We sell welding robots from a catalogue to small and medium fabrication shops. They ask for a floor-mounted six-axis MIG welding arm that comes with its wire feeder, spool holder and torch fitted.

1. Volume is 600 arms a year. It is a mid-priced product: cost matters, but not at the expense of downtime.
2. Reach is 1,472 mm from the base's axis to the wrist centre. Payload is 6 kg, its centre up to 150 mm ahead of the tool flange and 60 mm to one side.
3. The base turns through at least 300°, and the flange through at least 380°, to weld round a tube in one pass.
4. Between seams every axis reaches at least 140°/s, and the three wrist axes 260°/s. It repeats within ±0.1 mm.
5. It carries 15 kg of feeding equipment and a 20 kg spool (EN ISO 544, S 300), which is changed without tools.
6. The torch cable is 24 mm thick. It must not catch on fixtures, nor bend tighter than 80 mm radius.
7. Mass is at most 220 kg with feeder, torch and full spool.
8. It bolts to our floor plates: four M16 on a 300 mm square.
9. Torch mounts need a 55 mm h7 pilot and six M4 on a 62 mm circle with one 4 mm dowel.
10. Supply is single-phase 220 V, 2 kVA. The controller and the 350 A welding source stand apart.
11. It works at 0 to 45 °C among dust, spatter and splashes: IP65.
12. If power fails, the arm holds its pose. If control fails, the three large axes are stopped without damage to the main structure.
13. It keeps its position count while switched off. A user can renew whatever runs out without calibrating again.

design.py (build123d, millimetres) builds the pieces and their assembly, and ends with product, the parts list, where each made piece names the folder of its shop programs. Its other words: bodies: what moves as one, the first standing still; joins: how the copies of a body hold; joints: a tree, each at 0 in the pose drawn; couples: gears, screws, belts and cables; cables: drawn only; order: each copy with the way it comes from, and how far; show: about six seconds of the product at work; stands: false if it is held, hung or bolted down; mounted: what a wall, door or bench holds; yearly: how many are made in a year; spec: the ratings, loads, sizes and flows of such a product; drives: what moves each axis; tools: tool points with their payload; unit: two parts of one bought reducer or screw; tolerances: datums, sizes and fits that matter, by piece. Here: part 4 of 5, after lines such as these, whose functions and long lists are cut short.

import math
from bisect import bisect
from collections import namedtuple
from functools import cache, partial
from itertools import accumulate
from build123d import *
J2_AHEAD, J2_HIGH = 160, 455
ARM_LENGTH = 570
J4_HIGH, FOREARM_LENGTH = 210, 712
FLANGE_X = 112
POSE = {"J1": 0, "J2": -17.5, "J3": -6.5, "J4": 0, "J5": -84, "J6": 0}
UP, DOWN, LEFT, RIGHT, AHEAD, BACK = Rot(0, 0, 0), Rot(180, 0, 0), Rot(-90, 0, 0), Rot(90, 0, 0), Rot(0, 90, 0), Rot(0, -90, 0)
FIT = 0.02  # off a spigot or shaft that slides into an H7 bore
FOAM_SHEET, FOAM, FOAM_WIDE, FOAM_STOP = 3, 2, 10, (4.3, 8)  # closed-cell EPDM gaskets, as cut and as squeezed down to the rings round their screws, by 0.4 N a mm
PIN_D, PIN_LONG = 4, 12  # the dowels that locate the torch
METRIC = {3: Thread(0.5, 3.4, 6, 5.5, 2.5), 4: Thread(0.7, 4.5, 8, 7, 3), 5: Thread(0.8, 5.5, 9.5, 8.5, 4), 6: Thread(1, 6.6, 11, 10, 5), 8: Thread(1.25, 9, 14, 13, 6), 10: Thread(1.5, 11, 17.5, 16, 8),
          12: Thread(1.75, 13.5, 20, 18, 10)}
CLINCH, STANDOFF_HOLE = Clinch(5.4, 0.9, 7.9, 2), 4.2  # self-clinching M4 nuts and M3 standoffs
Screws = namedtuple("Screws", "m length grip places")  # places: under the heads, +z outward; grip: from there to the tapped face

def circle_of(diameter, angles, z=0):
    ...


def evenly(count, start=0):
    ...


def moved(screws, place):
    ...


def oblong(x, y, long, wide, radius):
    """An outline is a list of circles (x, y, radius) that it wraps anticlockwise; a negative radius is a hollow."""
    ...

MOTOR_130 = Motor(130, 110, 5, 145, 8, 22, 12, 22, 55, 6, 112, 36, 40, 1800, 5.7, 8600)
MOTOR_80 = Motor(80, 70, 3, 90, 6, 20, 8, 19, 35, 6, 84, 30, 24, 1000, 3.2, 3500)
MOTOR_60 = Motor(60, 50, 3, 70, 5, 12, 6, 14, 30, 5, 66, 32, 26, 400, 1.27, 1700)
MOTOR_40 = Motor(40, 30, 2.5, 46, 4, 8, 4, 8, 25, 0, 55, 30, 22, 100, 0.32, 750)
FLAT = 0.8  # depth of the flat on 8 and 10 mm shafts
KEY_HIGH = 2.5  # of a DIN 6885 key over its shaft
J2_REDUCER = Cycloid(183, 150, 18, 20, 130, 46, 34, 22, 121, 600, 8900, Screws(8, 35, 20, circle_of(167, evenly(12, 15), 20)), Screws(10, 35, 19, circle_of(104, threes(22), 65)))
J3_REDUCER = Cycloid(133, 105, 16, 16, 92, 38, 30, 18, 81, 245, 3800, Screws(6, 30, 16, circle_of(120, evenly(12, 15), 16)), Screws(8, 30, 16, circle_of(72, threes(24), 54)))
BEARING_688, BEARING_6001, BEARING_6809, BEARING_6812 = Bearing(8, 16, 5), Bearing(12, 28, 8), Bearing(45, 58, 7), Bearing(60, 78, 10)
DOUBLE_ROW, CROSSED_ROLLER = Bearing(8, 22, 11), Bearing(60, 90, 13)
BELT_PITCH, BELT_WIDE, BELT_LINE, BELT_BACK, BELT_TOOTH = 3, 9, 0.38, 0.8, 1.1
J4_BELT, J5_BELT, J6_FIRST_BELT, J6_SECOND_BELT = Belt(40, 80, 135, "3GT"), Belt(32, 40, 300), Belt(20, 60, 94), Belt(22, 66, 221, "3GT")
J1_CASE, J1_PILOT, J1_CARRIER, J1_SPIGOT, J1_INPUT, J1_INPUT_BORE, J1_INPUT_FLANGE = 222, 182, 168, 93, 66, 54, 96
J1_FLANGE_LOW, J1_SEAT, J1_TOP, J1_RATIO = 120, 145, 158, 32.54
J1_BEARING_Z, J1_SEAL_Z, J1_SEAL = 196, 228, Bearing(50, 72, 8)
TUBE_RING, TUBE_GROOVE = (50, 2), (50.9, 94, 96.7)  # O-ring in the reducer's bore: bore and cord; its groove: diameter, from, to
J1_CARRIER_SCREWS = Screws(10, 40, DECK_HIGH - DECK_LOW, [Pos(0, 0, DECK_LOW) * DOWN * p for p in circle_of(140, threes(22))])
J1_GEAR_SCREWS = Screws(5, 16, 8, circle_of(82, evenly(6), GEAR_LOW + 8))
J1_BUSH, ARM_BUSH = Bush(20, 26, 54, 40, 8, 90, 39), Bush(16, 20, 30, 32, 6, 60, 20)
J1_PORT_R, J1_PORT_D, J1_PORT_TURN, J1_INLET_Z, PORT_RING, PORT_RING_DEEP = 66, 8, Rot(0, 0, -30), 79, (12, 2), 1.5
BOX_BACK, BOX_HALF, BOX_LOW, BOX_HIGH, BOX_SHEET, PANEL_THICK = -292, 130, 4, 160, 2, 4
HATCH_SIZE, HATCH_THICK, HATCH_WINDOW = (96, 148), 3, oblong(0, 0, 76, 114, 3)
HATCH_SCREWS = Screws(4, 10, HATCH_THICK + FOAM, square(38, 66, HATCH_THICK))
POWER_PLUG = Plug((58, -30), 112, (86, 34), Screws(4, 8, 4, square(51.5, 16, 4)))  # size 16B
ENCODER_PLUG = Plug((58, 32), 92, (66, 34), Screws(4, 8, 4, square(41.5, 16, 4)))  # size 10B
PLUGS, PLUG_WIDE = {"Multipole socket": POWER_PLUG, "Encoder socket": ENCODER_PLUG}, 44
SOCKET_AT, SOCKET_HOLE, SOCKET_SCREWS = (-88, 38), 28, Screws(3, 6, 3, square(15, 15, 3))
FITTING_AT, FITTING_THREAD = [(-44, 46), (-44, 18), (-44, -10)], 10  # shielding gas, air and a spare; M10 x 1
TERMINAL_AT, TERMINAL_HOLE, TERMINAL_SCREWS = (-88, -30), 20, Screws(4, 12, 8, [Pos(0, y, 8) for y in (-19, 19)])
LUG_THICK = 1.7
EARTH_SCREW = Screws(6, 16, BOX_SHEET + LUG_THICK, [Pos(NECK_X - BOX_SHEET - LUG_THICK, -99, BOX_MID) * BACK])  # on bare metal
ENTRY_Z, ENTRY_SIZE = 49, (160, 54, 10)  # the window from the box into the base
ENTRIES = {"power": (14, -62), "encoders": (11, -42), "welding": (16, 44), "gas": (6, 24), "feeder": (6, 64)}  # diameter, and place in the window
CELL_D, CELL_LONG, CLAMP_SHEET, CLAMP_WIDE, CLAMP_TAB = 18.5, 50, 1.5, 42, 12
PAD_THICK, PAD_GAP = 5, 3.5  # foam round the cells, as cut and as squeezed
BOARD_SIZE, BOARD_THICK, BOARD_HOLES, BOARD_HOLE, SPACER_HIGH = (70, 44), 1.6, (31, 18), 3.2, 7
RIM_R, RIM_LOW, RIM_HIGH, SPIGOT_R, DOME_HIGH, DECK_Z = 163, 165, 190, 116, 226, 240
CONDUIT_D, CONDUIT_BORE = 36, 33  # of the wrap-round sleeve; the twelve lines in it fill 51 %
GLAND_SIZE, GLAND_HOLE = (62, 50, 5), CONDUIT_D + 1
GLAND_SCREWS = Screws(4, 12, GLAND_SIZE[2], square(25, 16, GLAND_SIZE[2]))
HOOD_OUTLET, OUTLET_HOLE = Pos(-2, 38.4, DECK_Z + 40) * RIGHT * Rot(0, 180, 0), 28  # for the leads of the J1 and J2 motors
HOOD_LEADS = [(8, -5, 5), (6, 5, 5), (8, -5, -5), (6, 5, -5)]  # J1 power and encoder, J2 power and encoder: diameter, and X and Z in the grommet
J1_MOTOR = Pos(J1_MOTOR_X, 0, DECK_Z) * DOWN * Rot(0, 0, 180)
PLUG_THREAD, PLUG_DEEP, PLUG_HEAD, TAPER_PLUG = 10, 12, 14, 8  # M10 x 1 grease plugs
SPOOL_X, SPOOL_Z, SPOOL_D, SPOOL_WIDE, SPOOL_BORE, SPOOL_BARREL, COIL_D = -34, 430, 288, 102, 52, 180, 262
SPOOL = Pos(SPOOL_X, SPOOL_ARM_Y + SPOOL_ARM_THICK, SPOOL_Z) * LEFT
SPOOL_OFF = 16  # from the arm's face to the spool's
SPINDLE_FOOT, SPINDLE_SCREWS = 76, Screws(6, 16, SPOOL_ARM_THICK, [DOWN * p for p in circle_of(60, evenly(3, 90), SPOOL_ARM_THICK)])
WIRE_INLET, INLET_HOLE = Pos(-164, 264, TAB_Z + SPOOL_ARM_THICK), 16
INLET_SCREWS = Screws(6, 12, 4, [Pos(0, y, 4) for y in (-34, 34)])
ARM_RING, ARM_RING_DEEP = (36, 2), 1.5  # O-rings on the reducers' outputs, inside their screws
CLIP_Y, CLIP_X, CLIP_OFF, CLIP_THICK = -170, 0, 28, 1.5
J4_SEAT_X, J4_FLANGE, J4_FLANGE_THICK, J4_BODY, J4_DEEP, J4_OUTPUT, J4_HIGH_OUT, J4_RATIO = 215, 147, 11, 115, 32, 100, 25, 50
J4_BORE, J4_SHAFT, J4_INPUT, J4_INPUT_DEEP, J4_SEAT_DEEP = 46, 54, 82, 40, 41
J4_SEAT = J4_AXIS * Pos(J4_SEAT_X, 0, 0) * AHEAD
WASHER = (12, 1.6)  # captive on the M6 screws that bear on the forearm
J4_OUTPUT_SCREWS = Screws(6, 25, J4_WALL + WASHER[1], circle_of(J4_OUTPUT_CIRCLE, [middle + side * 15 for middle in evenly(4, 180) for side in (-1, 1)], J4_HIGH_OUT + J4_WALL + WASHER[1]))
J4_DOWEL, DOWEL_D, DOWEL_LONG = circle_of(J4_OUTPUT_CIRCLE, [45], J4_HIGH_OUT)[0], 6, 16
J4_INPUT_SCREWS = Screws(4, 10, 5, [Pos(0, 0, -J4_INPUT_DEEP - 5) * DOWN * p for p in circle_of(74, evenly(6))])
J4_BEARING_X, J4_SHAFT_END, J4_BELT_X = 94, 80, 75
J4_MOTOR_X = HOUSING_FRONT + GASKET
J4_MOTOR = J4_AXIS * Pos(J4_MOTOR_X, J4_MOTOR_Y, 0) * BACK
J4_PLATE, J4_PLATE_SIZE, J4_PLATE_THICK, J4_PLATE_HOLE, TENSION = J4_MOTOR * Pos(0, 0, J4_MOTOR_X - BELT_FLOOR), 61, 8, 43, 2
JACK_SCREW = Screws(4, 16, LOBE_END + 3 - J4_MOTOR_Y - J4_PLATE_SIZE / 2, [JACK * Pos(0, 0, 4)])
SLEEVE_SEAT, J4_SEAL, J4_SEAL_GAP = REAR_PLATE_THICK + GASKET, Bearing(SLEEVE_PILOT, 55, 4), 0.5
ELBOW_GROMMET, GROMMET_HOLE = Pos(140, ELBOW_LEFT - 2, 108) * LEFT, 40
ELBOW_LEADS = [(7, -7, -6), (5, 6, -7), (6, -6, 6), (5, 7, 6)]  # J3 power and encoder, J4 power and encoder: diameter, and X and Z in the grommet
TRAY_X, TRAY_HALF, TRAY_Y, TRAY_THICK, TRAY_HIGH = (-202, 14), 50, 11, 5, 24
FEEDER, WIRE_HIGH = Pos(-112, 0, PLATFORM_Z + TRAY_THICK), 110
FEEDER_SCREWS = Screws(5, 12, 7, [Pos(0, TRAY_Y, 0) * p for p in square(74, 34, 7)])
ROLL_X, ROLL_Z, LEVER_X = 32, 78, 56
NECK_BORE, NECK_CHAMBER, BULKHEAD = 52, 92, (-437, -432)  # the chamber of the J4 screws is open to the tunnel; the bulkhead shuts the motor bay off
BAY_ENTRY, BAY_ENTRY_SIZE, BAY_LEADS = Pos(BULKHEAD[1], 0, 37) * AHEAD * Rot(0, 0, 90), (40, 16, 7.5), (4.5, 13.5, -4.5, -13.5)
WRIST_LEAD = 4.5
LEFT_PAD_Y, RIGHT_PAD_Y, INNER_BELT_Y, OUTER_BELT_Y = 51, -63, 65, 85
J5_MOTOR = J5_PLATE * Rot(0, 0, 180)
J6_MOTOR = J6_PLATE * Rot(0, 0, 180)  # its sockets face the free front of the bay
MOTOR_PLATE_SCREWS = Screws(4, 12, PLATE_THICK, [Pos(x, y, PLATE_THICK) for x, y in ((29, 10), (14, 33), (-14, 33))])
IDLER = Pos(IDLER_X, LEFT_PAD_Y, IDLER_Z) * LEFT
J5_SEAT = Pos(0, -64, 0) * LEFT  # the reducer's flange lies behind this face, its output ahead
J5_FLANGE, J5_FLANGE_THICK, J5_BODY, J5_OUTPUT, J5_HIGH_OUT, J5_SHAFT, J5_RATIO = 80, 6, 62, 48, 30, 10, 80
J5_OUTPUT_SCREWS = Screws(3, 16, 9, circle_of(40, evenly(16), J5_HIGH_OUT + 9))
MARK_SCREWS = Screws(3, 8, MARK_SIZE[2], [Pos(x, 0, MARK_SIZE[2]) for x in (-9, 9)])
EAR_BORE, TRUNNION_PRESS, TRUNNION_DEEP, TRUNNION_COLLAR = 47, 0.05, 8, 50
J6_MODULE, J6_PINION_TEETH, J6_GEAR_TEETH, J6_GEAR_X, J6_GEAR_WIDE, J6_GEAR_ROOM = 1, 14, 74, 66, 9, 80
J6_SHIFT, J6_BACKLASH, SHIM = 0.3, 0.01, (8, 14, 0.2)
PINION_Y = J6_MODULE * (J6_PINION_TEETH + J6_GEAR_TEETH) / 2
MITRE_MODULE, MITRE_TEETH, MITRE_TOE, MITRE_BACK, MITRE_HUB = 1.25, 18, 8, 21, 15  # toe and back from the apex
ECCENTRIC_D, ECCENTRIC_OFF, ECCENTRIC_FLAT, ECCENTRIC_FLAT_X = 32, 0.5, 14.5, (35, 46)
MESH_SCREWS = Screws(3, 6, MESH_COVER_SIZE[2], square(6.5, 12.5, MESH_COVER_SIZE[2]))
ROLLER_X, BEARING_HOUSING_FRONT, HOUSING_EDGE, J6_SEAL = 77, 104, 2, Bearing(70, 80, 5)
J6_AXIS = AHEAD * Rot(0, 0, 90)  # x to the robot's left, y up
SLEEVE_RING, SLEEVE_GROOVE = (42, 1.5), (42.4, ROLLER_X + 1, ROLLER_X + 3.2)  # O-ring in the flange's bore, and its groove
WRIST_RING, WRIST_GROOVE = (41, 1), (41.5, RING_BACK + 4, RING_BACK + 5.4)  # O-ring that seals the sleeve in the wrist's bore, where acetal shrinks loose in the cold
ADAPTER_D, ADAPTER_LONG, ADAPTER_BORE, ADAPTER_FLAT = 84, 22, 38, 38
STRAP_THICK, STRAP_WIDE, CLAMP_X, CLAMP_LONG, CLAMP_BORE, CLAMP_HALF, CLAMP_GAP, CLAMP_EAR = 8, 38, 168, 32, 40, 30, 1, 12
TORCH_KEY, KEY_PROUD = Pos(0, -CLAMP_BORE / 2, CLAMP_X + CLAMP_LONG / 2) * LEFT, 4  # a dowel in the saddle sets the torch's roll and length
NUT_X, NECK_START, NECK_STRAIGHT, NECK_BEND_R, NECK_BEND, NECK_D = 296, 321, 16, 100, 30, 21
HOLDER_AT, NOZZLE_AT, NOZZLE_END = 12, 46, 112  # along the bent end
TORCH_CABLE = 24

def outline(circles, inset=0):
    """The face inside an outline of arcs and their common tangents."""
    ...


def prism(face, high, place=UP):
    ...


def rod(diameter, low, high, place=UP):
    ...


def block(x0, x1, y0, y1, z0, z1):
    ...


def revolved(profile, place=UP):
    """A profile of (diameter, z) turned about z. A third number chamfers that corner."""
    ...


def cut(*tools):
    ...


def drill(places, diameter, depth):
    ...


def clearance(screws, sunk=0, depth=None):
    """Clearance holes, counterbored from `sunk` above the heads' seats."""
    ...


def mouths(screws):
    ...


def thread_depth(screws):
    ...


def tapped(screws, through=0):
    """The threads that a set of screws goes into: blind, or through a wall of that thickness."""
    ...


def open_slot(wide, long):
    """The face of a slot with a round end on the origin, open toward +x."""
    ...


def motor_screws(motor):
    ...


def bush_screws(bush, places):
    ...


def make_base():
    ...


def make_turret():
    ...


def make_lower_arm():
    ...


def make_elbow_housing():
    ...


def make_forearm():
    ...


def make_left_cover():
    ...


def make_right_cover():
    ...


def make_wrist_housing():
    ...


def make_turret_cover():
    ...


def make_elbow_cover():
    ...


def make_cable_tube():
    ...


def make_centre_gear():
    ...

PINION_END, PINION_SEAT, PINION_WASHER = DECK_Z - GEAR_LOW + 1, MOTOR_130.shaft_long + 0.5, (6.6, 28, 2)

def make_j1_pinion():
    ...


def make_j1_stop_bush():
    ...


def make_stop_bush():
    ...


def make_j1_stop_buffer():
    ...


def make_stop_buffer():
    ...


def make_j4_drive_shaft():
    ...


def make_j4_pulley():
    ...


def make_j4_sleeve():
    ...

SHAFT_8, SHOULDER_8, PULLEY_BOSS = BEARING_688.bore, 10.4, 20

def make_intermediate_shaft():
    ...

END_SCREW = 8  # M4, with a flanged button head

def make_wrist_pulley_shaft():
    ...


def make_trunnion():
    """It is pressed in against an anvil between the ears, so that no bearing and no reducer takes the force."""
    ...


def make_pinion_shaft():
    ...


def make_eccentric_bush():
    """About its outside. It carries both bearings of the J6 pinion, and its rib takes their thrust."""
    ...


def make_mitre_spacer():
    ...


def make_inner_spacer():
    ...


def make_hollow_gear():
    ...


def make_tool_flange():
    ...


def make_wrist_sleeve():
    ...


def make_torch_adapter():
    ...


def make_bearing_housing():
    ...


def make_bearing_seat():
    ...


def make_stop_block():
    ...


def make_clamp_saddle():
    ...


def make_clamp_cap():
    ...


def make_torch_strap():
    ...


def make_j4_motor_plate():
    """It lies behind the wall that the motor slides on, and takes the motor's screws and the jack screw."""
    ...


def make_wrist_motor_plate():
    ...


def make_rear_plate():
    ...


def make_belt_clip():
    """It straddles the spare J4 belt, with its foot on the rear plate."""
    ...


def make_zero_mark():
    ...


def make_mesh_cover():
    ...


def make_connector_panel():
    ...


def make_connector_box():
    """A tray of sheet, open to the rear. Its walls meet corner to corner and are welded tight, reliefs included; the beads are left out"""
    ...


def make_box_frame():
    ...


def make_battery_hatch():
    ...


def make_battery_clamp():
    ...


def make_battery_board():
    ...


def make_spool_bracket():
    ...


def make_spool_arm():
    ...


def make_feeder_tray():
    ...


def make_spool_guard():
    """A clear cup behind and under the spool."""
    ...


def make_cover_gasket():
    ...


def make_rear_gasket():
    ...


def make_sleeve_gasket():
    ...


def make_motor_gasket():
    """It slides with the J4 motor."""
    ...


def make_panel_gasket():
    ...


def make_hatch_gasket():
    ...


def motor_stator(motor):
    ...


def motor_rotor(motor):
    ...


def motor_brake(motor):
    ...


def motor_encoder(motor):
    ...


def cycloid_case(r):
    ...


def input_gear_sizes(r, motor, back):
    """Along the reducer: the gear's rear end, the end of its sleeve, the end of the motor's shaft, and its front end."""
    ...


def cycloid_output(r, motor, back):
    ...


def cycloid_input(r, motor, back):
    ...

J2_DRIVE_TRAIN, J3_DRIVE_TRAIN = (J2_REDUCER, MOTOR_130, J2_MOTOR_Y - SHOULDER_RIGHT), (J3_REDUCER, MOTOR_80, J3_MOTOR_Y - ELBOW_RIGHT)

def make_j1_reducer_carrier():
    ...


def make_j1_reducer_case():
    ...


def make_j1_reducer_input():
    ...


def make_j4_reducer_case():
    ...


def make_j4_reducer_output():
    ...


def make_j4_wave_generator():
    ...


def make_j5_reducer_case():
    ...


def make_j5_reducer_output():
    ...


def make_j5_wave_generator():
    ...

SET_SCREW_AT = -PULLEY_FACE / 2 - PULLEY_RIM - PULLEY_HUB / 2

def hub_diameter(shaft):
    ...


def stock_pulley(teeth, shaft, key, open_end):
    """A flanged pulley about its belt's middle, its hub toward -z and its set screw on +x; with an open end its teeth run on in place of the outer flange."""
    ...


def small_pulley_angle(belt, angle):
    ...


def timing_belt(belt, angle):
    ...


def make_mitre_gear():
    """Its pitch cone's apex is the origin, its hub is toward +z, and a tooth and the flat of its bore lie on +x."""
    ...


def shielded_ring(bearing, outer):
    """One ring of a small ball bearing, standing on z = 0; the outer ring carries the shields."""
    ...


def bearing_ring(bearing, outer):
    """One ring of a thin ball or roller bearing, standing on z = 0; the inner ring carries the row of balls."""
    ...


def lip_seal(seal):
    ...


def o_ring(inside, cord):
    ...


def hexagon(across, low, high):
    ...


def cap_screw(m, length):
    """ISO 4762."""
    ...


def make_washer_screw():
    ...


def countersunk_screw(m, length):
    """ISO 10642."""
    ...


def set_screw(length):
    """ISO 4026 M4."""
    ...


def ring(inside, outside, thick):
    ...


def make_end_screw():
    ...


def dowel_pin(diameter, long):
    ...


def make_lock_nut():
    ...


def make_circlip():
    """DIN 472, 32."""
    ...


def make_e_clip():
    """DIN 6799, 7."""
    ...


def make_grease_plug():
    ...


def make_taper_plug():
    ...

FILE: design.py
def make_end_cap():
    with BuildPart() as cap:
        add(revolved([(0, 0), (EAR_BORE, 0, 0.5), (EAR_BORE, 4), (EAR_BORE - 4, 4), (EAR_BORE - 4, 1.5), (0, 1.5)]))
    return cap.part


def make_clinch_nut():
    hole, shank, body, high = CLINCH
    with BuildPart() as nut:
        add(revolved([(4, -shank), (hole, -shank), (hole, 0), (body, 0), (body, high), (4, high)]))
    return nut.part


# ================================================================ bought: cable fittings and connectors, on their mounting faces
GRIP, BAY_SQUEEZE = 0.6, 0.9  # a grommet is this much wider than its hole; the one that seals the motor bay is squeezed by this much all round


def make_conduit_gland():
    """Its two halves close round the sleeve; they are drawn as one"""
    long, wide, thick = GLAND_SIZE
    with BuildPart() as gland:
        add([prism(outline(oblong(0, 0, long, wide, 6)), thick), rod(44, thick, 10), hexagon(45, 10, 22), revolved([(0, 22), (44, 22), (44, 28, 3), (0, 28)])])
        cut(rod(CONDUIT_D + 0.5, 0, 28))
        clearance(GLAND_SCREWS)
    return gland.part


def make_elbow_grommet():
    """Its skin is pierced for the leads, and slit from each hole to the rim; the slits are left out"""
    hole = GROMMET_HOLE
    with BuildPart() as rubber:
        add(revolved([(0, 2), (hole - 6, 2), (hole - 6, -6), (hole + GRIP, -6, 1), (hole + GRIP, 0), (hole + 12, 0), (hole + 12, 4, 2), (0, 4)]))
        cut(*(rod(d + 0.4, 2, 4, Pos(x, -z)) for d, x, z in ELBOW_LEADS))
    return rubber.part


def make_turret_grommet():
    """It is slit; its groove slides up into the cover's slot, and the deck shuts it in."""
    foot, groove, lip = HOOD_OUTLET.position.Z - DECK_Z, 7, 2
    with BuildPart() as rubber:
        add([prism(open_slot(OUTLET_HOLE + more, foot), high, Pos(0, 0, z) * Rot(0, 0, -90)) for more, z, high in ((6, -groove, -lip), (GRIP, 0, -groove), (8, 0, 3))])
        cut(block(-30, 30, -2 * foot, -foot, -groove - lip, 3), *(rod(d + 0.4, -groove - lip, 3, Pos(-x, z)) for d, x, z in HOOD_LEADS))
    return rubber.part


def make_bay_grommet():
    """It is slit, and grips and seals the four leads of the wrist motors."""
    with BuildPart() as rubber:
        add([prism(outline(oblong(0, 0, *BAY_ENTRY_SIZE), -more), high) for more, high in ((BAY_SQUEEZE, BULKHEAD[0] - BULKHEAD[1]), (1.5, 2))])
        cut(*(rod(WRIST_LEAD, -6, 2, Pos(y, 0)) for y in BAY_LEADS))
    return rubber.part


def make_entry_grommet():
    """It grips and seals the five lines that leave the connector box."""
    with BuildPart() as rubber:
        add([prism(outline(oblong(0, 0, *ENTRY_SIZE), -GRIP / 2), BOX_SHEET + 4), prism(outline(oblong(0, 0, *ENTRY_SIZE), -3), -3)])
        cut(*(rod(d, -3, BOX_SHEET + 4, Pos(y, 0)) for d, y in ENTRIES.values()))
    return rubber.part


def make_earth_lug():
    tube = Pos(0, 0, 2.75) * AHEAD
    with BuildPart() as lug:
        add([rod(10, 0, LUG_THICK), block(0, 11, -2.5, 2.5, 0, LUG_THICK), rod(5.5, 10, 18, tube)])
        cut(rod(6.4, 0, LUG_THICK), rod(3.8, 11, 18, tube))
    return lug.part


def make_conduit_clip():
    middle = Pos(CLIP_OFF, 0, CONDUIT_D / 2 - CLIP_THICK + 0.3) * RIGHT
    with BuildPart() as clip:
        add([rod(CONDUIT_D + 2 * CLIP_THICK + 0.5, -9, 9, middle), block(-9, CLIP_OFF, -9, 9, -2 * CLIP_THICK, 0)])
        cut(rod(CONDUIT_D + 0.5, -9, 9, middle), rod(6.6, -5, 0))
    return clip.part


def multipole(plug):
    """The power inlet has pins, six of them heavy; the encoder socket has holes."""
    long, wide = plug.window
    with BuildPart() as socket:
        add([prism(outline(oblong(0, 0, plug.long, PLUG_WIDE, 4)), 4), prism(outline(oblong(0, 0, long + 7, PLUG_WIDE - 1, 4)), 26), prism(outline(oblong(0, 0, long - 2, wide - 2, 2)), -14)])
        cut(prism(outline(oblong(0, 0, long - 1, wide + 1, 2)), 10, Pos(0, 0, 16)))
        if plug is POWER_PLUG:
            add([rod(4, 16, 24, Pos(x, y)) for x in (-34, -22) for y in (-10, 0, 10)] + [rod(2.5, 16, 24, Pos(x, y)) for x in range(-10, 36, 9) for y in (-12, -4, 4, 12)])
        else:
            drill([Pos(x, y, 16) for x in range(-24, 25, 8) for y in (-12.5, -7.5, -2.5, 2.5, 7.5, 12.5)], 2, 8)
        add([rod(5, -PLUG_WIDE / 2 - 4, PLUG_WIDE / 2 + 4, Pos(x, 0, 10) * LEFT) for x in (-24, 24)])  # studs for the hood's levers
        clearance(plug.screws)
    return socket.part


def make_feeder_socket():
    with BuildPart() as socket:
        add([prism(outline(oblong(0, 0, 38, 38, 4)), 3), rod(SOCKET_HOLE - 1, -14, 16)])
        drill([Pos(0, 0, 16)], 22, 10)
        add([rod(2, 6, 13, p) for p in circle_of(13, evenly(6))])
        clearance(SOCKET_SCREWS)
    return socket.part


def make_gas_fitting():
    with BuildPart() as fitting:
        add([rod(FITTING_THREAD, -12, 0), hexagon(14, 0, 7), rod(13, 7, 20)])
        cut(rod(ENTRIES["gas"][0], -12, 20))
    return fitting.part


WELDING_PIN, WELDING_PIN_BACK, WELDING_HEXAGON = 13, -24, (16, 3, 8)  # the body is moulded round the pin's hexagon, which holds it


def make_welding_plug_body():
    """Its collar shrouds the pin, and the socket of the welding lead seals on it."""
    with BuildPart() as body:
        add([prism(outline(oblong(0, 0, 32, 52, 5)), 8), rod(TERMINAL_HOLE - 1, WELDING_PIN_BACK, 8), rod(29, 0, 40)])
        cut(rod(WELDING_PIN, WELDING_PIN_BACK, 12), hexagon(*WELDING_HEXAGON), rod(24, 12, 40))
        clearance(TERMINAL_SCREWS)
    return body.part


def make_welding_plug_pin():
    with BuildPart() as pin:
        add([revolved([(0, WELDING_PIN_BACK), (WELDING_PIN, WELDING_PIN_BACK), (WELDING_PIN, 36, 1.5), (0, 36)]), hexagon(*WELDING_HEXAGON)])
    return pin.part


def foam_pad(long, wide):
    with BuildPart() as pad:
        add(block(-long / 2, long / 2, -wide / 2, wide / 2, 0, PAD_THICK))
    return pad.part


def make_cell():
    with BuildPart() as cell:
        add(revolved([(0, 0), (CELL_D, 0, 1), (CELL_D, CELL_LONG, 1), (0, CELL_LONG)]))
    return cell.part


# ================================================================ bought: wire supply and torch
HUB_BACK, HUB_FRONT = SPOOL_OFF - 6, SPOOL_OFF + SPOOL_WIDE
HUB_D, HUB_THREAD = 50.2, (SPOOL_OFF + 96, SPOOL_OFF + 118)  # EN ISO 544 S 300: bore 50.5 to 53, width 100 to 103, with the whole nut on its thread


def make_spool_spindle():
    with BuildPart() as spindle:
        add(revolved([(0, 0), (SPINDLE_FOOT, 0), (SPINDLE_FOOT, HUB_BACK + 2), (36, HUB_BACK + 2), (36, HUB_BACK + 4), (20, HUB_BACK + 4), (20, HUB_FRONT - 20), (32, HUB_FRONT - 20), (32, HUB_THREAD[1] - 4, 1), (0, HUB_THREAD[1] - 4)]))
        tapped(SPINDLE_SCREWS, through=HUB_BACK + 2)
    return spindle.part


def make_spool_hub():
    with BuildPart() as hub:
        add(revolved([(20.1, HUB_BACK + 4), (110, HUB_BACK + 4), (110, SPOOL_OFF), (HUB_D, SPOOL_OFF), (HUB_D, HUB_THREAD[0]), (48, HUB_THREAD[0]), (48, HUB_THREAD[1]), (36, HUB_THREAD[1]),
                      (36, HUB_FRONT - 20), (20.1, HUB_FRONT - 20)]))
        add(rod(10, SPOOL_OFF, SPOOL_OFF + 14, Pos(44.5, 0)))  # drive pin
    return hub.part


def make_spool_nut():
    with BuildPart() as nut:
        add(rod(66, 0, 14))
        cut(*(rod(18, 0, 14, p) for p in circle_of(76, evenly(8))), rod(48, 0, 14))
    return nut.part


def make_wire_spool():
    """EN ISO 544, S 300 type; its outer flange is ribbed."""
    with BuildPart() as spool:
        add(revolved([(SPOOL_BORE, 0), (SPOOL_D, 0), (SPOOL_D, 5), (SPOOL_BARREL, 5), (SPOOL_BARREL, SPOOL_WIDE - 7), (SPOOL_D, SPOOL_WIDE - 7), (SPOOL_D, SPOOL_WIDE), (SPOOL_D - 6, SPOOL_WIDE), (SPOOL_D - 6, SPOOL_WIDE - 4),
                      (SPOOL_BARREL - 6, SPOOL_WIDE - 4), (SPOOL_BARREL - 6, SPOOL_WIDE), (SPOOL_BARREL - 12, SPOOL_WIDE), (SPOOL_BARREL - 12, 3), (SPOOL_BORE + 8, 3), (SPOOL_BORE + 8, SPOOL_WIDE), (SPOOL_BORE, SPOOL_WIDE)]))
        add([Rot(0, 0, a) * block(SPOOL_BARREL / 2 - 4, SPOOL_D / 2 - 2, -1, 1, SPOOL_WIDE - 5, SPOOL_WIDE - 0.5) for a in evenly(24)])
        add([Rot(0, 0, a) * block(SPOOL_BORE / 2 + 2, SPOOL_BARREL / 2 - 5, -1.5, 1.5, 2, SPOOL_WIDE - 13) for a in evenly(6, 30)])
        cut(rod(11, 0, 3, Pos(44.5, 0)))
    return spool.part


def make_wire_coil():
    with BuildPart() as coil:
        add(rod(COIL_D, 5, SPOOL_WIDE - 7) - rod(SPOOL_BARREL, 0, SPOOL_WIDE))
    return coil.part


def make_conduit_end():
    with BuildPart() as end:
        add([rod(INLET_HOLE - 0.5, -24, 0), prism(outline([(0, -34, 8), (0, 0, 15), (0, 34, 8), (0, 0, 15)]), INLET_SCREWS.grip), hexagon(22, 4, 12), revolved([(0, 12), (20, 12), (20, 30), (14, 48), (0, 48)])])
        cut(rod(4, -24, 20), rod(11.5, 20, 48))
        clearance(INLET_SCREWS)
    return end.part


LEVERS = [Pos(x, 19.5, WIRE_HIGH - 16) for x in (LEVER_X, -LEVER_X)]


def make_feeder_frame():
    """The four-roll drive's frame; the wire runs along X."""
    with BuildPart() as frame:
        add(prism(outline(oblong(0, 88, 134, 128, 34)), 30, Pos(0, 14, 0) * RIGHT))
        cut(prism(outline(oblong(0, WIRE_HIGH + 6, 96, 44, 8)), 8, Pos(0, 14, 0) * RIGHT))
        for x in (-ROLL_X, ROLL_X):  # pressure rolls in their arms, and the frame's screws
            add([rod(30, 6, 20, Pos(x, 0, WIRE_HIGH + 16) * LEFT), rod(12, 20, 24, Pos(x, 0, WIRE_HIGH + 16) * LEFT), rod(15, 14, 18, Pos(x * 1.35, 0, 46) * LEFT)])
        add([block(-10, 10, 6, 18, WIRE_HIGH - 12, WIRE_HIGH + 6), rod(16, 14, 19, Pos(0, 0, ROLL_Z) * LEFT)])
        add([prism(outline(oblong(0, TRAY_Y, 164, 80, 6)), FEEDER_SCREWS.grip), block(-52, 52, -16, 14, 0, 30), rod(18, 66, 89, Pos(0, 0, WIRE_HIGH) * BACK)])  # foot and wire inlet
        cut(rod(4, -90, 70, Pos(0, 0, WIRE_HIGH) * AHEAD), rod(11.5, 77, 89, Pos(0, 0, WIRE_HIGH) * BACK))
        clearance(FEEDER_SCREWS)
        cut(*(rod(24, 41, 80, p) for p in LEVERS))
    return frame.part


def make_feeder_motor():
    with BuildPart() as motor:
        add(revolved([(0, 16), (96, 16), (96, 34), (132, 34, 2), (132, 56, 5), (56, 56), (56, 66, 3), (0, 66)], Pos(0, 0, 94) * RIGHT))
    return motor.part


def make_feed_roll():
    with BuildPart() as roll:
        add([revolved([(0, 0), (38, 0), (38, 8), (22, 8), (22, 12), (30, 12), (30, 26, 2), (0, 26)])])
        cut(*(rod(5, 12, 26, p) for p in circle_of(32, evenly(8))))
    return roll.part


def make_pressure_lever():
    with BuildPart() as lever:
        add(revolved([(0, 0), (11, 0), (11, 42), (15, 42), (15, 52), (23, 52), (23, 78, 3), (0, 78)]))
    return lever.part


def make_torch_connector():
    with BuildPart() as connector:
        add([rod(18, 0, 8), hexagon(30, 8, 32), rod(TORCH_CABLE, 32, 46), block(-8, 8, -34, 0, 13, 27)])
        cut(rod(4, 0, 46))
    return connector.part


def make_torch_mount():
    """With its collision switch; along the wrist's X, as are the other parts of the torch."""
    with BuildPart() as mount:
        add(revolved([(8, FLANGE_X + ADAPTER_LONG + 2), (48, FLANGE_X + ADAPTER_LONG + 2, 2), (48, CLAMP_X - 1), (CLAMP_BORE, CLAMP_X - 1), (CLAMP_BORE, CLAMP_X + CLAMP_LONG + 1), (48, CLAMP_X + CLAMP_LONG + 1), (48, 236, 2), (42, 236),
                      (42, 268), (48, 268, 1), (48, 276, 1), (44, 278), (48, 280, 1), (48, 288, 1), (38, NUT_X), (8, NUT_X)]))
        cut(rod(PIN_D + FIT, -1, KEY_PROUD + 1, TORCH_KEY))
    return mount.part


def make_switch_box():
    with BuildPart() as box:
        add(prism(outline(oblong(0, 24, 26, 22, 3)), 40, Pos(0, 0, 227)) - rod(48, 200, 236) - rod(42, 200, 300))
    return box.part


def make_neck_nut():
    with BuildPart() as nut:
        add([rod(32, NUT_X, NUT_X + 8), hexagon(30, NUT_X + 8, NECK_START - 4), rod(26, NECK_START - 4, NECK_START)])
        cut(rod(8, NUT_X, NECK_START))
    return nut.part


NECK_END = Pos(0, -NECK_BEND_R, NECK_START + NECK_STRAIGHT) * Rot(NECK_BEND, 0, 0) * Pos(0, NECK_BEND_R, 0)


def make_torch_neck():
    start = NECK_START + NECK_STRAIGHT
    with BuildPart() as neck:
        add([rod(NECK_D, NECK_START, start) - rod(8, NECK_START, start), NECK_END * (rod(NECK_D, 0, HOLDER_AT) - rod(8, 0, HOLDER_AT))])
        with BuildSketch(Plane.XY.offset(start)):
            Circle(NECK_D / 2)
            Circle(4, mode=Mode.SUBTRACT)
        revolve(axis=Axis((0, -NECK_BEND_R, start), (1, 0, 0)), revolution_arc=NECK_BEND)
    return neck.part


def make_tip_holder():
    with BuildPart() as holder:
        add(revolved([(8, HOLDER_AT), (22, HOLDER_AT, 1), (22, NOZZLE_AT), (18, NOZZLE_AT), (18, NOZZLE_AT + 14), (12, NOZZLE_AT + 14), (12, NOZZLE_AT + 36), (4, NOZZLE_AT + 36), (4, NOZZLE_AT + 24), (8, NOZZLE_AT + 24)]))
        cut(rod(2.5, -8, 8, Pos(0, 0, NOZZLE_AT + 19) * AHEAD))  # the gas leaves here
    return holder.part


def make_contact_tip():
    with BuildPart() as tip:
        add(revolved([(1.4, NOZZLE_AT + 36), (8, NOZZLE_AT + 36), (8, NOZZLE_END - 10), (5, NOZZLE_END - 2), (1.4, NOZZLE_END - 2)]))
    return tip.part


def make_gas_nozzle():
    with BuildPart() as nozzle:
        add(revolved([(18, NOZZLE_AT), (22, NOZZLE_AT), (22, NOZZLE_END - 16), (18, NOZZLE_END), (15, NOZZLE_END), (18, NOZZLE_END - 16)]))
    return nozzle.part


# ================================================================ where everything sits
BASE = Rot(0, 0, -90)
TURRET = BASE * Rot(0, 0, POSE["J1"])
ARM = TURRET * Pos(J2_AHEAD, 0, J2_HIGH) * Rot(0, POSE["J2"], 0)
ELBOW = ARM * Pos(0, 0, ARM_LENGTH) * Rot(0, POSE["J3"], 0)
FOREARM = ELBOW * Pos(FOREARM_LENGTH, 0, J4_HIGH) * Rot(POSE["J4"], 0, 0)
WRIST = FOREARM * Rot(0, -POSE["J5"], 0)
TOOL = WRIST * J6_AXIS * Rot(0, 0, POSE["J6"])
FRAMES = {"base": BASE, "turret": TURRET, "lower arm": ARM, "elbow": ELBOW, "forearm": FOREARM, "wrist": WRIST, "flange": TOOL}


def xyz(vector):
    return [round(v, 5) for v in vector]


def clocked(place, like):
    """A place turned about its own z until its x lies as that of another."""
    return Plane(place.position, like.x_axis.direction, place.z_axis.direction).location


Drive = namedtuple("Drive", "place angle small")


def belt_drive(belt, small, large, out):
    """A belt `out` along the small pulley's shaft: its place, the large pulley's angle in it, and the small pulley's place."""
    start, axis = (small * Pos(0, 0, out)).position, small.z_axis.direction
    span = large.position - start
    plane = Plane(start, span - axis * span.dot(axis), axis)
    groove = large.x_axis.direction
    angle = math.degrees(math.atan2(groove.dot(plane.y_dir), groove.dot(plane.x_dir)))
    return Drive(plane.location, angle, plane.location * Rot(0, 0, small_pulley_angle(belt, angle)))


J4_UNIT, J5_UNIT = ELBOW * J4_SEAT, FOREARM * J5_SEAT
J4_DRIVE = belt_drive(J4_BELT, ELBOW * J4_MOTOR, J4_UNIT, J4_MOTOR_X - J4_BELT_X)
J5_DRIVE = belt_drive(J5_BELT, FOREARM * J5_MOTOR, J5_UNIT, OUTER_BELT_Y + RIGHT_PAD_Y)
J5_PULLEY = J5_UNIT * DOWN * Pos(0, 0, OUTER_BELT_Y + J5_SEAT.position.Y)
J6_PINION = WRIST * J6_AXIS * Pos(PINION_Y, 0, 0) * Rot(0, 0, 180 / J6_PINION_TEETH)
J6_ECCENTRIC = WRIST * J6_AXIS * Pos(PINION_Y, ECCENTRIC_OFF, 0)
J6_MITRE = WRIST * Pos(0, PINION_Y, 0) * LEFT * Rot(0, 0, 180 / MITRE_TEETH - 180 / J6_PINION_TEETH)
J6_SECOND = belt_drive(J6_SECOND_BELT, FOREARM * IDLER, J6_MITRE, OUTER_BELT_Y - LEFT_PAD_Y)
J6_IDLER = clocked(FOREARM * IDLER, J6_SECOND.small)
J6_FIRST = belt_drive(J6_FIRST_BELT, FOREARM * J6_MOTOR, J6_IDLER, INNER_BELT_Y - LEFT_PAD_Y)

# ================================================================ the pieces
WHITE, BLACK = "#eeecf1 paint", "#232324 paint"
IRON, DUCTILE, A356, ALUMINIUM, HARD_ALUMINIUM = "cast iron", "ductile iron", "aluminium A356", "aluminium 6061-T6", "aluminium 7075-T6"
ALLOY, GEAR_STEEL, C45, S235, NBR = "alloy steel 42CrMo4", "case-hardening steel 16MnCr5", "steel C45", "mild steel S235", "rubber NBR"
PIECES, MAKERS = {}, {}


def made(name, maker, material, finish, **more):
    PIECES[name], MAKERS[name] = {"folder": maker.__name__[5:], "material": material, "finish": finish, **more}, maker


def bought(name, maker, sold_as, material=None, finish=None, grams=None, **more):
    entry = {"bought": sold_as, "material": material, "finish": finish, "grams": grams, **more}
    PIECES[name], MAKERS[name] = {key: value for key, value in entry.items() if value}, maker


def thread(place, d, pitch, depth, male=False):
    return {"male": male, "d": d, "pitch": pitch, "from": xyz(place.position), "to": xyz((place * Pos(0, 0, -depth)).position)}


def threads(screws, depth=None):
    return [thread(p, screws.m, METRIC[screws.m].pitch, depth or thread_depth(screws)) for p in mouths(screws)]


made("Base", make_base, IRON, BLACK)
made("Turret", make_turret, DUCTILE, WHITE)
made("Lower arm", make_lower_arm, DUCTILE, WHITE)
made("Elbow housing", make_elbow_housing, A356, WHITE)
made("Forearm", make_forearm, A356, WHITE)
made("Left cover", make_left_cover, A356, WHITE)
made("Right cover", make_right_cover, A356, WHITE)
made("Wrist housing", make_wrist_housing, A356, WHITE)
made("Turret cover", make_turret_cover, A356, WHITE)
made("Elbow cover", make_elbow_cover, A356, WHITE)
made("Cable tube", make_cable_tube, C45, "blackened steel")
made("Centre gear", make_centre_gear, GEAR_STEEL, "steel")
made("J1 pinion", make_j1_pinion, GEAR_STEEL, "steel")
made("Stop bush", make_stop_bush, ALLOY, "blackened steel")
made("Elbow stop bush", make_stop_bush, C45, WHITE, folder="elbow_stop_bush")
made("Stop block", make_stop_block, C45, "blackened steel")
made("J4 drive shaft", make_j4_drive_shaft, HARD_ALUMINIUM, "aluminium")
made("J4 pulley", make_j4_pulley, HARD_ALUMINIUM, "aluminium")
made("J4 sleeve", make_j4_sleeve, ALLOY, "blackened steel")
made("J4 motor plate", make_j4_motor_plate, S235, "zinc steel", threads=threads(moved(JACK_SCREW, J4_PLATE.inverse()), 9))
made("Rear plate", make_rear_plate, "aluminium 5052-H32", WHITE)
made("Wrist motor plate", make_wrist_motor_plate, S235, "zinc steel")
made("Bearing seat", make_bearing_seat, C45, "steel")
made("Intermediate shaft", make_intermediate_shaft, ALLOY, "steel")
made("Wrist pulley shaft", make_wrist_pulley_shaft, ALLOY, "steel")
made("Trunnion", make_trunnion, C45, "steel")
made("Pinion shaft", make_pinion_shaft, GEAR_STEEL, "steel")
made("Eccentric bush", make_eccentric_bush, C45, "steel")
made("Hollow gear", make_hollow_gear, GEAR_STEEL, "steel")
made("Tool flange", make_tool_flange, ALLOY, "bright steel")
made("Bearing housing", make_bearing_housing, ALUMINIUM, WHITE)
made("Wrist sleeve", make_wrist_sleeve, "acetal (POM)", "white plastic")
made("Zero mark", make_zero_mark, S235, BLACK)
made("Torch adapter", make_torch_adapter, ALUMINIUM, "aluminium")
made("Torch strap", make_torch_strap, ALUMINIUM, "aluminium")
made("Clamp saddle", make_clamp_saddle, ALUMINIUM, "aluminium")
made("Clamp cap", make_clamp_cap, ALUMINIUM, "aluminium")
made("Connector box", make_connector_box, "steel DC01", BLACK)
made("Connector panel", make_connector_panel, S235, BLACK)
made("Battery clamp", make_battery_clamp, "steel DC01", "zinc steel")
made("Battery board", make_battery_board, "FR4", "green plastic")
made("Spool bracket", make_spool_bracket, S235, BLACK)
made("Spool arm", make_spool_arm, S235, BLACK)
made("Spool guard", make_spool_guard, "PETG", "clear")
made("Feeder tray", make_feeder_tray, S235, BLACK)
made("Mitre spacer", make_mitre_spacer, C45, "steel")
made("Inner spacer", make_inner_spacer, C45, "steel")
made("Cover gasket", make_cover_gasket, NBR, "black rubber")
made("Rear gasket", make_rear_gasket, NBR, "black rubber")
made("Panel gasket", make_panel_gasket, "foam", "black rubber")
made("Sleeve gasket", make_sleeve_gasket, NBR, "black rubber")
made("Motor gasket", make_motor_gasket, NBR, "black rubber")
made("Stop buffer", make_stop_buffer, "TPU", "black plastic")
made("Elbow stop buffer", make_stop_buffer, "TPU", "white plastic")
made("Mesh cover", make_mesh_cover, S235, BLACK)
made("J1 stop bush", make_j1_stop_bush, ALLOY, "blackened steel")
made("J1 stop buffer", make_j1_stop_buffer, "TPU", "black plastic")
made("Box frame", make_box_frame, S235, BLACK)
made("Battery hatch", make_battery_hatch, "steel DC01", BLACK)
made("Hatch gasket", make_hatch_gasket, "foam", "black rubber")
made("Belt clip", make_belt_clip, "steel DC01", "zinc steel")

for size, motor in (("130", MOTOR_130), ("80", MOTOR_80), ("60", MOTOR_60), ("40", MOTOR_40)):
    sold_as = f"AC servo motor {size} mm flange, 220 V {motor.watts} W, {motor.torque} N m at 3000 rpm, with 24 V brake and 17-bit absolute encoder"
    end = [thread(Pos(0, 0, motor.shaft_long), 6, 1, 22)] if motor.frame > 60 else None
    for part, maker, material, finish, share, tapping in (("stator", motor_stator, "aluminium", "#1c1c1d paint", 0.56, None), ("rotor", motor_rotor, "steel", "bright steel", 0.24, end),
                                                          ("brake", motor_brake, "steel", "#1c1c1d paint", 0.16, None), ("encoder", motor_encoder, "aluminium", "#252527 paint", 0.04, None)):
        bought(f"Motor {size} {part}", partial(maker, motor), sold_as, material, finish, round(motor.grams * share), threads=tapping)

for joint, (r, *fitted) in (("J2", J2_DRIVE_TRAIN), ("J3", J3_DRIVE_TRAIN)):
    sold_as = f"two-stage cycloidal reducer with main bearings and lip seal, {r.ratio} to 1, {r.rated} N m"
    bought(f"{joint} reducer case", partial(cycloid_case, r), sold_as, "alloy steel", WHITE, round(r.grams * 0.4))
    bought(f"{joint} reducer output", partial(cycloid_output, r, *fitted), sold_as, "alloy steel", "grey steel", round(r.grams * 0.56), threads=threads(r.output_screws))
    bought(f"{joint} input gear", partial(cycloid_input, r, *fitted), sold_as, "alloy steel", "bright steel", round(r.grams * 0.04))
sold_as = f"hollow two-stage cycloidal reducer with main bearings and lip seal, {J1_RATIO} to 1, 490 N m"
bought("J1 reducer carrier", make_j1_reducer_carrier, sold_as, "alloy steel", "grey steel", 8600, threads=threads(J1_CARRIER_SCREWS))
bought("J1 reducer case", make_j1_reducer_case, sold_as, "alloy steel", "blackened steel", 4700)
bought("J1 reducer input", make_j1_reducer_input, sold_as, "alloy steel", "bright steel", 1300, threads=threads(J1_GEAR_SCREWS, 12))
sold_as = f"strain wave reducer, large-bore hollow unit 32 with crossed roller bearing, {J4_RATIO} to 1, 76 N m, bore {J4_BORE}"
bought("J4 reducer case", make_j4_reducer_case, sold_as, "alloy steel", "grey steel", 2600)
bought("J4 reducer output", make_j4_reducer_output, sold_as, "bearing steel", "bright steel", 950, threads=threads(J4_OUTPUT_SCREWS))
bought("J4 wave generator", make_j4_wave_generator, sold_as, "alloy steel", "bright steel", 650, threads=threads(J4_INPUT_SCREWS, 7))
sold_as = f"strain wave reducer, flat unit 17 with crossed roller bearing and input shaft, {J5_RATIO} to 1, 22 N m"
bought("J5 reducer case", make_j5_reducer_case, sold_as, "alloy steel", "grey steel", 420)
bought("J5 reducer output", make_j5_reducer_output, sold_as, "bearing steel", "bright steel", 220, threads=threads(J5_OUTPUT_SCREWS))
bought("J5 wave generator", make_j5_wave_generator, sold_as, "alloy steel", "bright steel", 110)

for name, belt, drive in (("J4", J4_BELT, J4_DRIVE), ("J5", J5_BELT, J5_DRIVE), ("J6 first", J6_FIRST_BELT, J6_FIRST), ("J6 second", J6_SECOND_BELT, J6_SECOND)):
    bought(f"{name} belt", partial(timing_belt, belt, drive.angle), f"timing belt {belt.form}, 9 wide, endless, {belt.teeth * BELT_PITCH} long, {belt.teeth} teeth", "rubber", "black rubber", round(belt.teeth * 0.06))
for belt, teeth, shaft, key, metal, grams in ((J4_BELT, J4_BELT.small, MOTOR_60.shaft, MOTOR_60.key, "aluminium", 38), (J5_BELT, J5_BELT.small, SHAFT_8, 0, "aluminium", 28),
                                              (J5_BELT, J5_BELT.large, J5_SHAFT, 0, "aluminium", 40), (J6_FIRST_BELT, J6_FIRST_BELT.small, SHAFT_8, 0, "steel", 29),
                                              (J6_SECOND_BELT, J6_SECOND_BELT.small, SHAFT_8, 0, "steel", 34)):
    open_end = teeth == belt.large  # every belt is hung on its small pulley, whose flanges guide it, and slid onto its large one from the end
    hole = thread(Pos(0, 0, SET_SCREW_AT) * AHEAD * Pos(0, 0, hub_diameter(shaft) / 2), 4, 0.7, (hub_diameter(shaft) - shaft) / 2 - (KEY_HIGH if key else 0))
    sold_as = f"{'single' if open_end else 'double'}-flanged {belt.form} pulley for a 9 mm belt, {teeth} teeth, bore {shaft}, one set screw"
    bought(f"Pulley {teeth}x{shaft}", partial(stock_pulley, teeth, shaft, key, open_end), sold_as, metal, metal, grams, threads=[hole])
bought("Mitre gear", make_mitre_gear, f"hardened and lapped straight mitre bevel gear, matched pair, module {MITRE_MODULE}, {MITRE_TEETH} teeth, D bore 8 R6", "alloy steel", "blackened steel", 14)

for name, bearing, sold_as, grams in (("Bearing 688", BEARING_688, "BEARING 688", None), ("Bearing 6001", BEARING_6001, "BEARING 6001", None), ("Bearing 6809", BEARING_6809, "sealed thin ball bearing 6809, 45 x 58 x 7, 6.2 kN", 20),
                                      ("Bearing 3008", DOUBLE_ROW, "sealed double-row angular contact ball bearing 30/8, 8 x 22 x 11, 5.2 kN", 10),
                                      ("Bearing 6812", BEARING_6812, "sealed thin section ball bearing 6812, 60 x 78 x 10, 11.4 kN", 52), ("Crossed roller", CROSSED_ROLLER, "crossed roller bearing 60 x 90 x 13, 24.3 kN", 150)):
    for part in ("inner", "outer"):
        bought(f"{name} {part} ring", partial(bearing_ring if grams else shielded_ring, bearing, part == "outer"), sold_as, grams and "bearing steel", grams and "ground steel", grams)
bought("J1 lip seal", partial(lip_seal, J1_SEAL), "radial lip seal 50 x 72 x 8, NBR", "rubber NBR", "black rubber", 24)
bought("J4 lip seal", partial(lip_seal, J4_SEAL), "radial lip seal 45 x 55 x 4, NBR", "rubber NBR", "black rubber", 6)
bought("J6 lip seal", partial(lip_seal, J6_SEAL), "radial lip seal 70 x 80 x 5, NBR", "rubber NBR", "black rubber", 9)
bought("End cap", make_end_cap, "sealing end cap 47 x 4, nbr on steel", "rubber NBR", "black rubber", 9)

O_RINGS = {"J1": (J1_PILOT - 3, 2), "J2": (J2_REDUCER.pilot - 3, 2), "J3": (J3_REDUCER.pilot - 3, 2), "Motor 130": (MOTOR_130.pilot + 2, 2), "Motor 80": (MOTOR_80.pilot + 2, 2),
           "Tube": TUBE_RING, "Port": PORT_RING, "Arm": ARM_RING, "Sleeve": SLEEVE_RING, "Wrist": WRIST_RING}
for name, (inside, cord) in O_RINGS.items():
    bought(f"{name} O-ring", partial(o_ring, inside, cord), f"ORING {inside}x{cord}")
bought("Grease plug", make_grease_plug, "screw plug DIN 908 M10 x 1 with sealing ring", "steel", "zinc steel", 7, threads=[thread(UP, PLUG_THREAD, 1, 8, True)])
bought("Taper plug", make_taper_plug, "taper screw plug DIN906 M10x1, steel, hexagon socket 5, with sealant", "steel", "zinc steel", 4, threads=[thread(UP, PLUG_THREAD, 1, TAPER_PLUG, True)])
bought("End screw", make_end_screw, "flanged button head screw ISO 7380-2 M4 x 8", "steel", "blackened steel", 1.5, threads=[thread(UP, 4, 0.7, END_SCREW, True)])
bought("End washer", partial(ring, *PINION_WASHER), "shaft end washer 6.6 x 28 x 2", "steel", "zinc steel", 9)
bought("Washer screw", make_washer_screw, "socket head screw M6 x 25, 10.9, with captive hardened washer, ISO 10644", "steel", "blackened steel", 9,
       threads=[thread(Pos(0, 0, -WASHER[1]), 6, 1, J4_OUTPUT_SCREWS.length - WASHER[1], True)])
for name, screws in (("Countersunk screw", MESH_SCREWS), ("Hatch screw", HATCH_SCREWS)):
    bought(name, partial(countersunk_screw, screws.m, screws.length), f"ISO10642 M{screws.m}x{screws.length}", finish="blackened steel")
bought("Gasket stop ring", partial(ring, *FOAM_STOP, FOAM), "spacer ring 4.3 x 8 x 2", "steel", "zinc steel", 0.6)
bought("Shim", partial(ring, *SHIM), "shim ring DIN 988 8 x 14, chosen from 0.1 to 0.3 thick", "steel", "bright steel", 0.2)
bought("Dowel", partial(dowel_pin, DOWEL_D, DOWEL_LONG), f"ISO2338 {DOWEL_D}x{DOWEL_LONG}")
bought("Torch dowel", partial(dowel_pin, PIN_D, PIN_LONG), f"ISO2338 {PIN_D}x{PIN_LONG}")
bought("Plate dowel", partial(dowel_pin, PIN_D, PIN_LONG), f"ISO2338 {PIN_D}x{PIN_LONG}")
bought("Lock nut", make_lock_nut, "ISO4032 M4")
bought("Circlip", make_circlip, "internal circlip DIN 472 32 x 1.2", "spring steel", "blackened steel", 2, flexible=True)
bought("E-clip", make_e_clip, "DIN6799 7")
bought("Standoff", partial(ring, 3, STANDOFF_HOLE, SPACER_HIGH + HATCH_THICK), f"STANDOFF M3x{SPACER_HIGH + HATCH_THICK}")
bought("Clinch nut M4", make_clinch_nut, "CLINCH M4")
bought("Earth lug", make_earth_lug, "bare ring terminal 6 mm2, M6", "copper", "tin", 2)
bought("Entry grommet", make_entry_grommet, "slit multi-cable entry grommet with strain relief, for a 160 x 54 cut-out", "rubber EPDM", "black rubber", 90)
bought("Conduit gland", make_conduit_gland, "split flanged gland with strain relief, for a 36 mm sleeve", "PA6", "#d8d8da plastic", 45)
bought("Elbow grommet", make_elbow_grommet, "slit push-in rubber grommet with a skin, for a 40 mm hole", "rubber", "black rubber", 9)
bought("Turret grommet", make_turret_grommet, "slit slide-in rubber grommet for four cables, for a 28 mm slot", "rubber", "black rubber", 14)
bought("Bay grommet", make_bay_grommet, "slit multi-cable sealing grommet, IP65, for a 40 x 16 cut-out", "rubber EPDM", "black rubber", 5)
bought("Conduit clip", make_conduit_clip, "P-clip 36 mm, steel with rubber lining", "steel", "blackened steel", 34)
bought("Multipole socket", partial(multipole, POWER_PLUG), "heavy-duty multipole connector, size 16B bulkhead housing, crimp pins: 6 of 40 A, 24 of 16 A and earth, 500 V", "aluminium", "grey paint", 260)
bought("Encoder socket", partial(multipole, ENCODER_PLUG), "heavy-duty multipole connector, size 10B bulkhead housing, 42 crimp sockets, 10 A 250 V", "aluminium", "grey paint", 210)
bought("Feeder socket", make_feeder_socket, "circular connector, square flange, 6 poles, 10 A", "zinc", "nickel", 45)
bought("Gas fitting", make_gas_fitting, "self-sealing push-in bulkhead fitting M10 x 1, 6 mm hose", "brass", "nickel", 20, threads=[thread(UP, FITTING_THREAD, 1, 12, True)])
sold_as = "insulated panel plug for welding current, 13 mm pin, 350 A at 60 % duty, IP65 when coupled"
bought("Welding plug body", make_welding_plug_body, sold_as, "PA6", "black plastic", 30)
bought("Welding plug pin", make_welding_plug_pin, sold_as, "brass", "brass", 71)
bought("Encoder cell", make_cell, "lithium thionyl chloride primary cell ER18505, 3.6 V 4 Ah, with leads and plug", "steel", "#1f6fc4 plastic", 30)
for name, long, wide in (("End pad", CLAMP_TAB, 8), ("Top pad", 30, 30)):
    bought(name, partial(foam_pad, long, wide), f"self-adhesive insulating foam pad {long} x {wide} x {PAD_THICK}", "foam", "black rubber", 0.2)
sold_as = "wire spool adapter with friction brake, for S 300 spools"
bought("Spool spindle", make_spool_spindle, sold_as, "steel", "zinc steel", 620, threads=threads(SPINDLE_SCREWS, HUB_BACK + 2))
bought("Spool hub", make_spool_hub, sold_as, "PA6", "black plastic", 170, threads=[thread(Pos(0, 0, HUB_THREAD[1]), 48, 3, HUB_THREAD[1] - HUB_THREAD[0], True)])
bought("Spool nut", make_spool_nut, "hand nut of a wire spool adapter, M48 x 3", "PA6", "black plastic", 25, threads=[thread(Pos(0, 0, 14), 48, 3, 14)])
sold_as = "spool of copper-coated welding wire ER70S-6, 1.0 mm, 15 kg"
bought("Wire spool", make_wire_spool, sold_as, "PS", "#343436 plastic", 750)
bought("Wire coil", make_wire_coil, sold_as, "steel", "#8a7445 paint", 15000)
bought("Conduit end", make_conduit_end, "wire conduit quick fitting with oval flange", "PA6-GF30", "black plastic", 40)
sold_as = "four-roll MIG feeder unit on an insulating foot, with 24 V 80 W gear motor and a gas valve in its torch connector"
for name, maker, material, finish, grams in (("Feeder frame", make_feeder_frame, "aluminium", "aluminium", 1550), ("Feeder motor", make_feeder_motor, "steel", "zinc steel", 1900),
                                             *((f"{end} feed roll", make_feed_roll, "steel", "black plastic", 110) for end in ("Front", "Rear")),
                                             *((f"{end} pressure lever", make_pressure_lever, "steel", "black plastic", 70) for end in ("Front", "Rear")),
                                             ("Torch connector", make_torch_connector, "brass", "brass", 290)):
    bought(name, maker, sold_as, material, finish, grams)
sold_as = "gas-cooled MIG robot torch 350 A with keyed, insulated mount and collision switch"
for name, maker, material, finish, grams in (("Torch mount", make_torch_mount, "aluminium", "#1c1c1d paint", 620), ("Switch box", make_switch_box, "aluminium", "aluminium", 35), ("Neck nut", make_neck_nut, "brass", "brass", 130),
                                             ("Torch neck", make_torch_neck, "copper", "black rubber", 150), ("Tip holder", make_tip_holder, "brass", "brass", 110), ("Contact tip", make_contact_tip, "copper", "copper", 12),
                                             ("Gas nozzle", make_gas_nozzle, "copper", "nickel", 70)):
    bought(name, maker, sold_as, material, finish, grams)

# ================================================================ putting it together
PLACES, BODIES, JOINS = {}, {body: [] for body in FRAMES}, []


def copy(piece, body, place):
    """One more copy of a piece, on a body; gives its name."""
    PLACES.setdefault(piece, []).append(place)
    BODIES.setdefault(body, []).append(name := f"{piece}-{len(PLACES[piece])}")
    return name


def put(copies, side=None, travel=40, **more):
    """A step: the copies come from the +z side of a place."""
    return {"put": [copies] if isinstance(copies, str) else copies, **({"from": xyz(side.z_axis.direction), "travel": travel} if side else {}), **more}


def fit(piece, body, place, travel=40, side=UP, pressed_in=None, join="press"):
    name = copy(piece, body, place)
    if pressed_in:
        JOINS.append([name, pressed_in, join])
    return put(name, place * side, travel)


def group(name, steps, side, travel):
    return [{"group": name, "steps": steps}, put("@" + name, side, travel)]


def screw(screws, body, frame=None, travel=0):
    """Cap screws are of class 12.9. All screws but the earth screw are set in threadlocker."""
    piece = f"Screw M{screws.m}x{screws.length}"
    bought(piece, partial(cap_screw, screws.m, screws.length), f"ISO4762 M{screws.m}x{screws.length}", finish="blackened steel")
    places = [(frame or FRAMES[body]) * p for p in screws.places]
    return put([copy(piece, body, p) for p in places], places[0], travel or screws.length + 2)


def bushes(places, body, bush="Stop bush", buffer="Stop buffer", size=ARM_BUSH):
    names = [copy(bush, body, FRAMES[body] * p) for p in places]
    return [put(names, FRAMES[body] * places[0], size.sunk + 4), screw(bush_screws(size, places), body), *(fit(buffer, body, FRAMES[body] * p, size.long + 2, pressed_in=name) for p, name in zip(places, names))]


def pins(places, seat):
    """Dowels of the torch, pressed half way into a piece."""
    return [fit("Torch dowel", "flange", TOOL * p * Pos(0, 0, -PIN_LONG / 2), 8, pressed_in=seat) for p in places]


def mark(body, place):
    return [fit("Zero mark", body, FRAMES[body] * place, 10), screw(MARK_SCREWS, body, FRAMES[body] * place)]


def bearing(name, place, inner, outer, side=UP, travel=30):
    """inner and outer: the body that carries each ring, and the copy that it is pressed to. Seats that are drawn at the ring's own size are k5 and K7"""
    rings = [copy(f"{name} {part} ring", body, place) for part, (body, _) in (("inner", inner), ("outer", outer))]
    JOINS.extend([ring_name, seat, "press"] for ring_name, (_, seat) in zip(rings, (inner, outer)) if seat)
    return put(rings, place * side, travel)


def servo(size, body, joint, place, rotor=None):
    return put([copy(f"Motor {size} {part}", body, place) for part in ("stator", "brake", "encoder")] + [copy(f"Motor {size} rotor", f"{joint} rotor", rotor or place)])


def seal(name, body, place):
    return put(copy(f"{name} O-ring", body, place), in_place="opened")


def grub(length, body, place, travel=12):
    bought(piece := f"Set screw M4x{length}", partial(set_screw, length), f"ISO4026 M4x{length}")
    return fit(piece, body, place, travel)


def pulley(teeth, shaft, body, place, side=UP):
    """A stock pulley and its set screw, which bears on the shaft's flat or key."""
    length, seat = 6 if shaft == J5_SHAFT else 5, shaft / 2 + (KEY_HIGH if shaft == MOTOR_60.shaft else -FLAT)
    return [fit(f"Pulley {teeth}x{shaft}", body, place, side=side), grub(length, body, place * Pos(seat + length, 0, SET_SCREW_AT) * AHEAD)]


def foam_on(piece, plate, screws, land):
    """A self-adhesive gasket is stuck to its land, and its stop rings are pushed into it."""
    return [fit(piece, "base", plate * Pos(0, 0, -FOAM), 10, UP, land, "glue"), put([copy("Gasket stop ring", "base", plate * p) for p in mouths(screws)], plate, 10)]


def belt_on(name, body, drive):
    return put(copy(f"{name} belt", body, drive.place), in_place="wound")


def cycloid(joint, drive_train, case_body, output_body, seat, output_seat, motor):
    reducer = put([copy(f"{joint} reducer case", case_body, seat), copy(f"{joint} reducer output", output_body, output_seat), copy(f"{joint} input gear", f"{joint} rotor", clocked(seat, motor))])
    return [*group(f"{joint} reducer", [reducer, seal(joint, case_body, seat * Pos(0, 0, -7.7))], seat, 60), screw(drive_train[0].case_screws, case_body, seat)]


def main_motor(joint, size, drive_train, body, place, seat):
    reducer, motor, back = drive_train
    steps = [servo(size, body, joint, place), seal(f"Motor {size}", body, place * Pos(0, 0, -0.5))]
    _, _, floor, end = input_gear_sizes(*drive_train)
    axial = Screws(6, 35 if joint == "J2" else 50, end - floor, [Pos(0, 0, end)])
    return [*group(f"{joint} motor", steps, place * DOWN, 120), screw(motor_screws(motor), body, place, 2 * motor.stator), screw(axial, f"{joint} rotor", seat)]


def wrist_motor(joint, place, plate, teeth, drive, hub):
    steps = [servo("40", "forearm", joint, place, clocked(place, drive.small)), fit("Wrist motor plate", "forearm", plate), screw(motor_screws(MOTOR_40), "forearm", place, 120),
             *pulley(teeth, SHAFT_8, f"{joint} rotor", drive.small * hub, hub)]
    return [*group(f"{joint} motor", steps, place, 150), screw(MOTOR_PLATE_SCREWS, "forearm", plate)]


J1_ROTOR = TURRET * J1_MOTOR * Rot(0, 0, 180)
FEED = ELBOW * FEEDER
SPOOL_PLACE = TURRET * SPOOL
EARTH_LUG = EARTH_SCREW.places[0] * Pos(0, 0, -LUG_THICK) * Rot(0, 0, 180)
THROUGH_BAY = [xyz((FOREARM * way).z_axis.direction * far) for way, far in ((AHEAD, 95), (LEFT, 130))]  # out of the neck, and through the left window
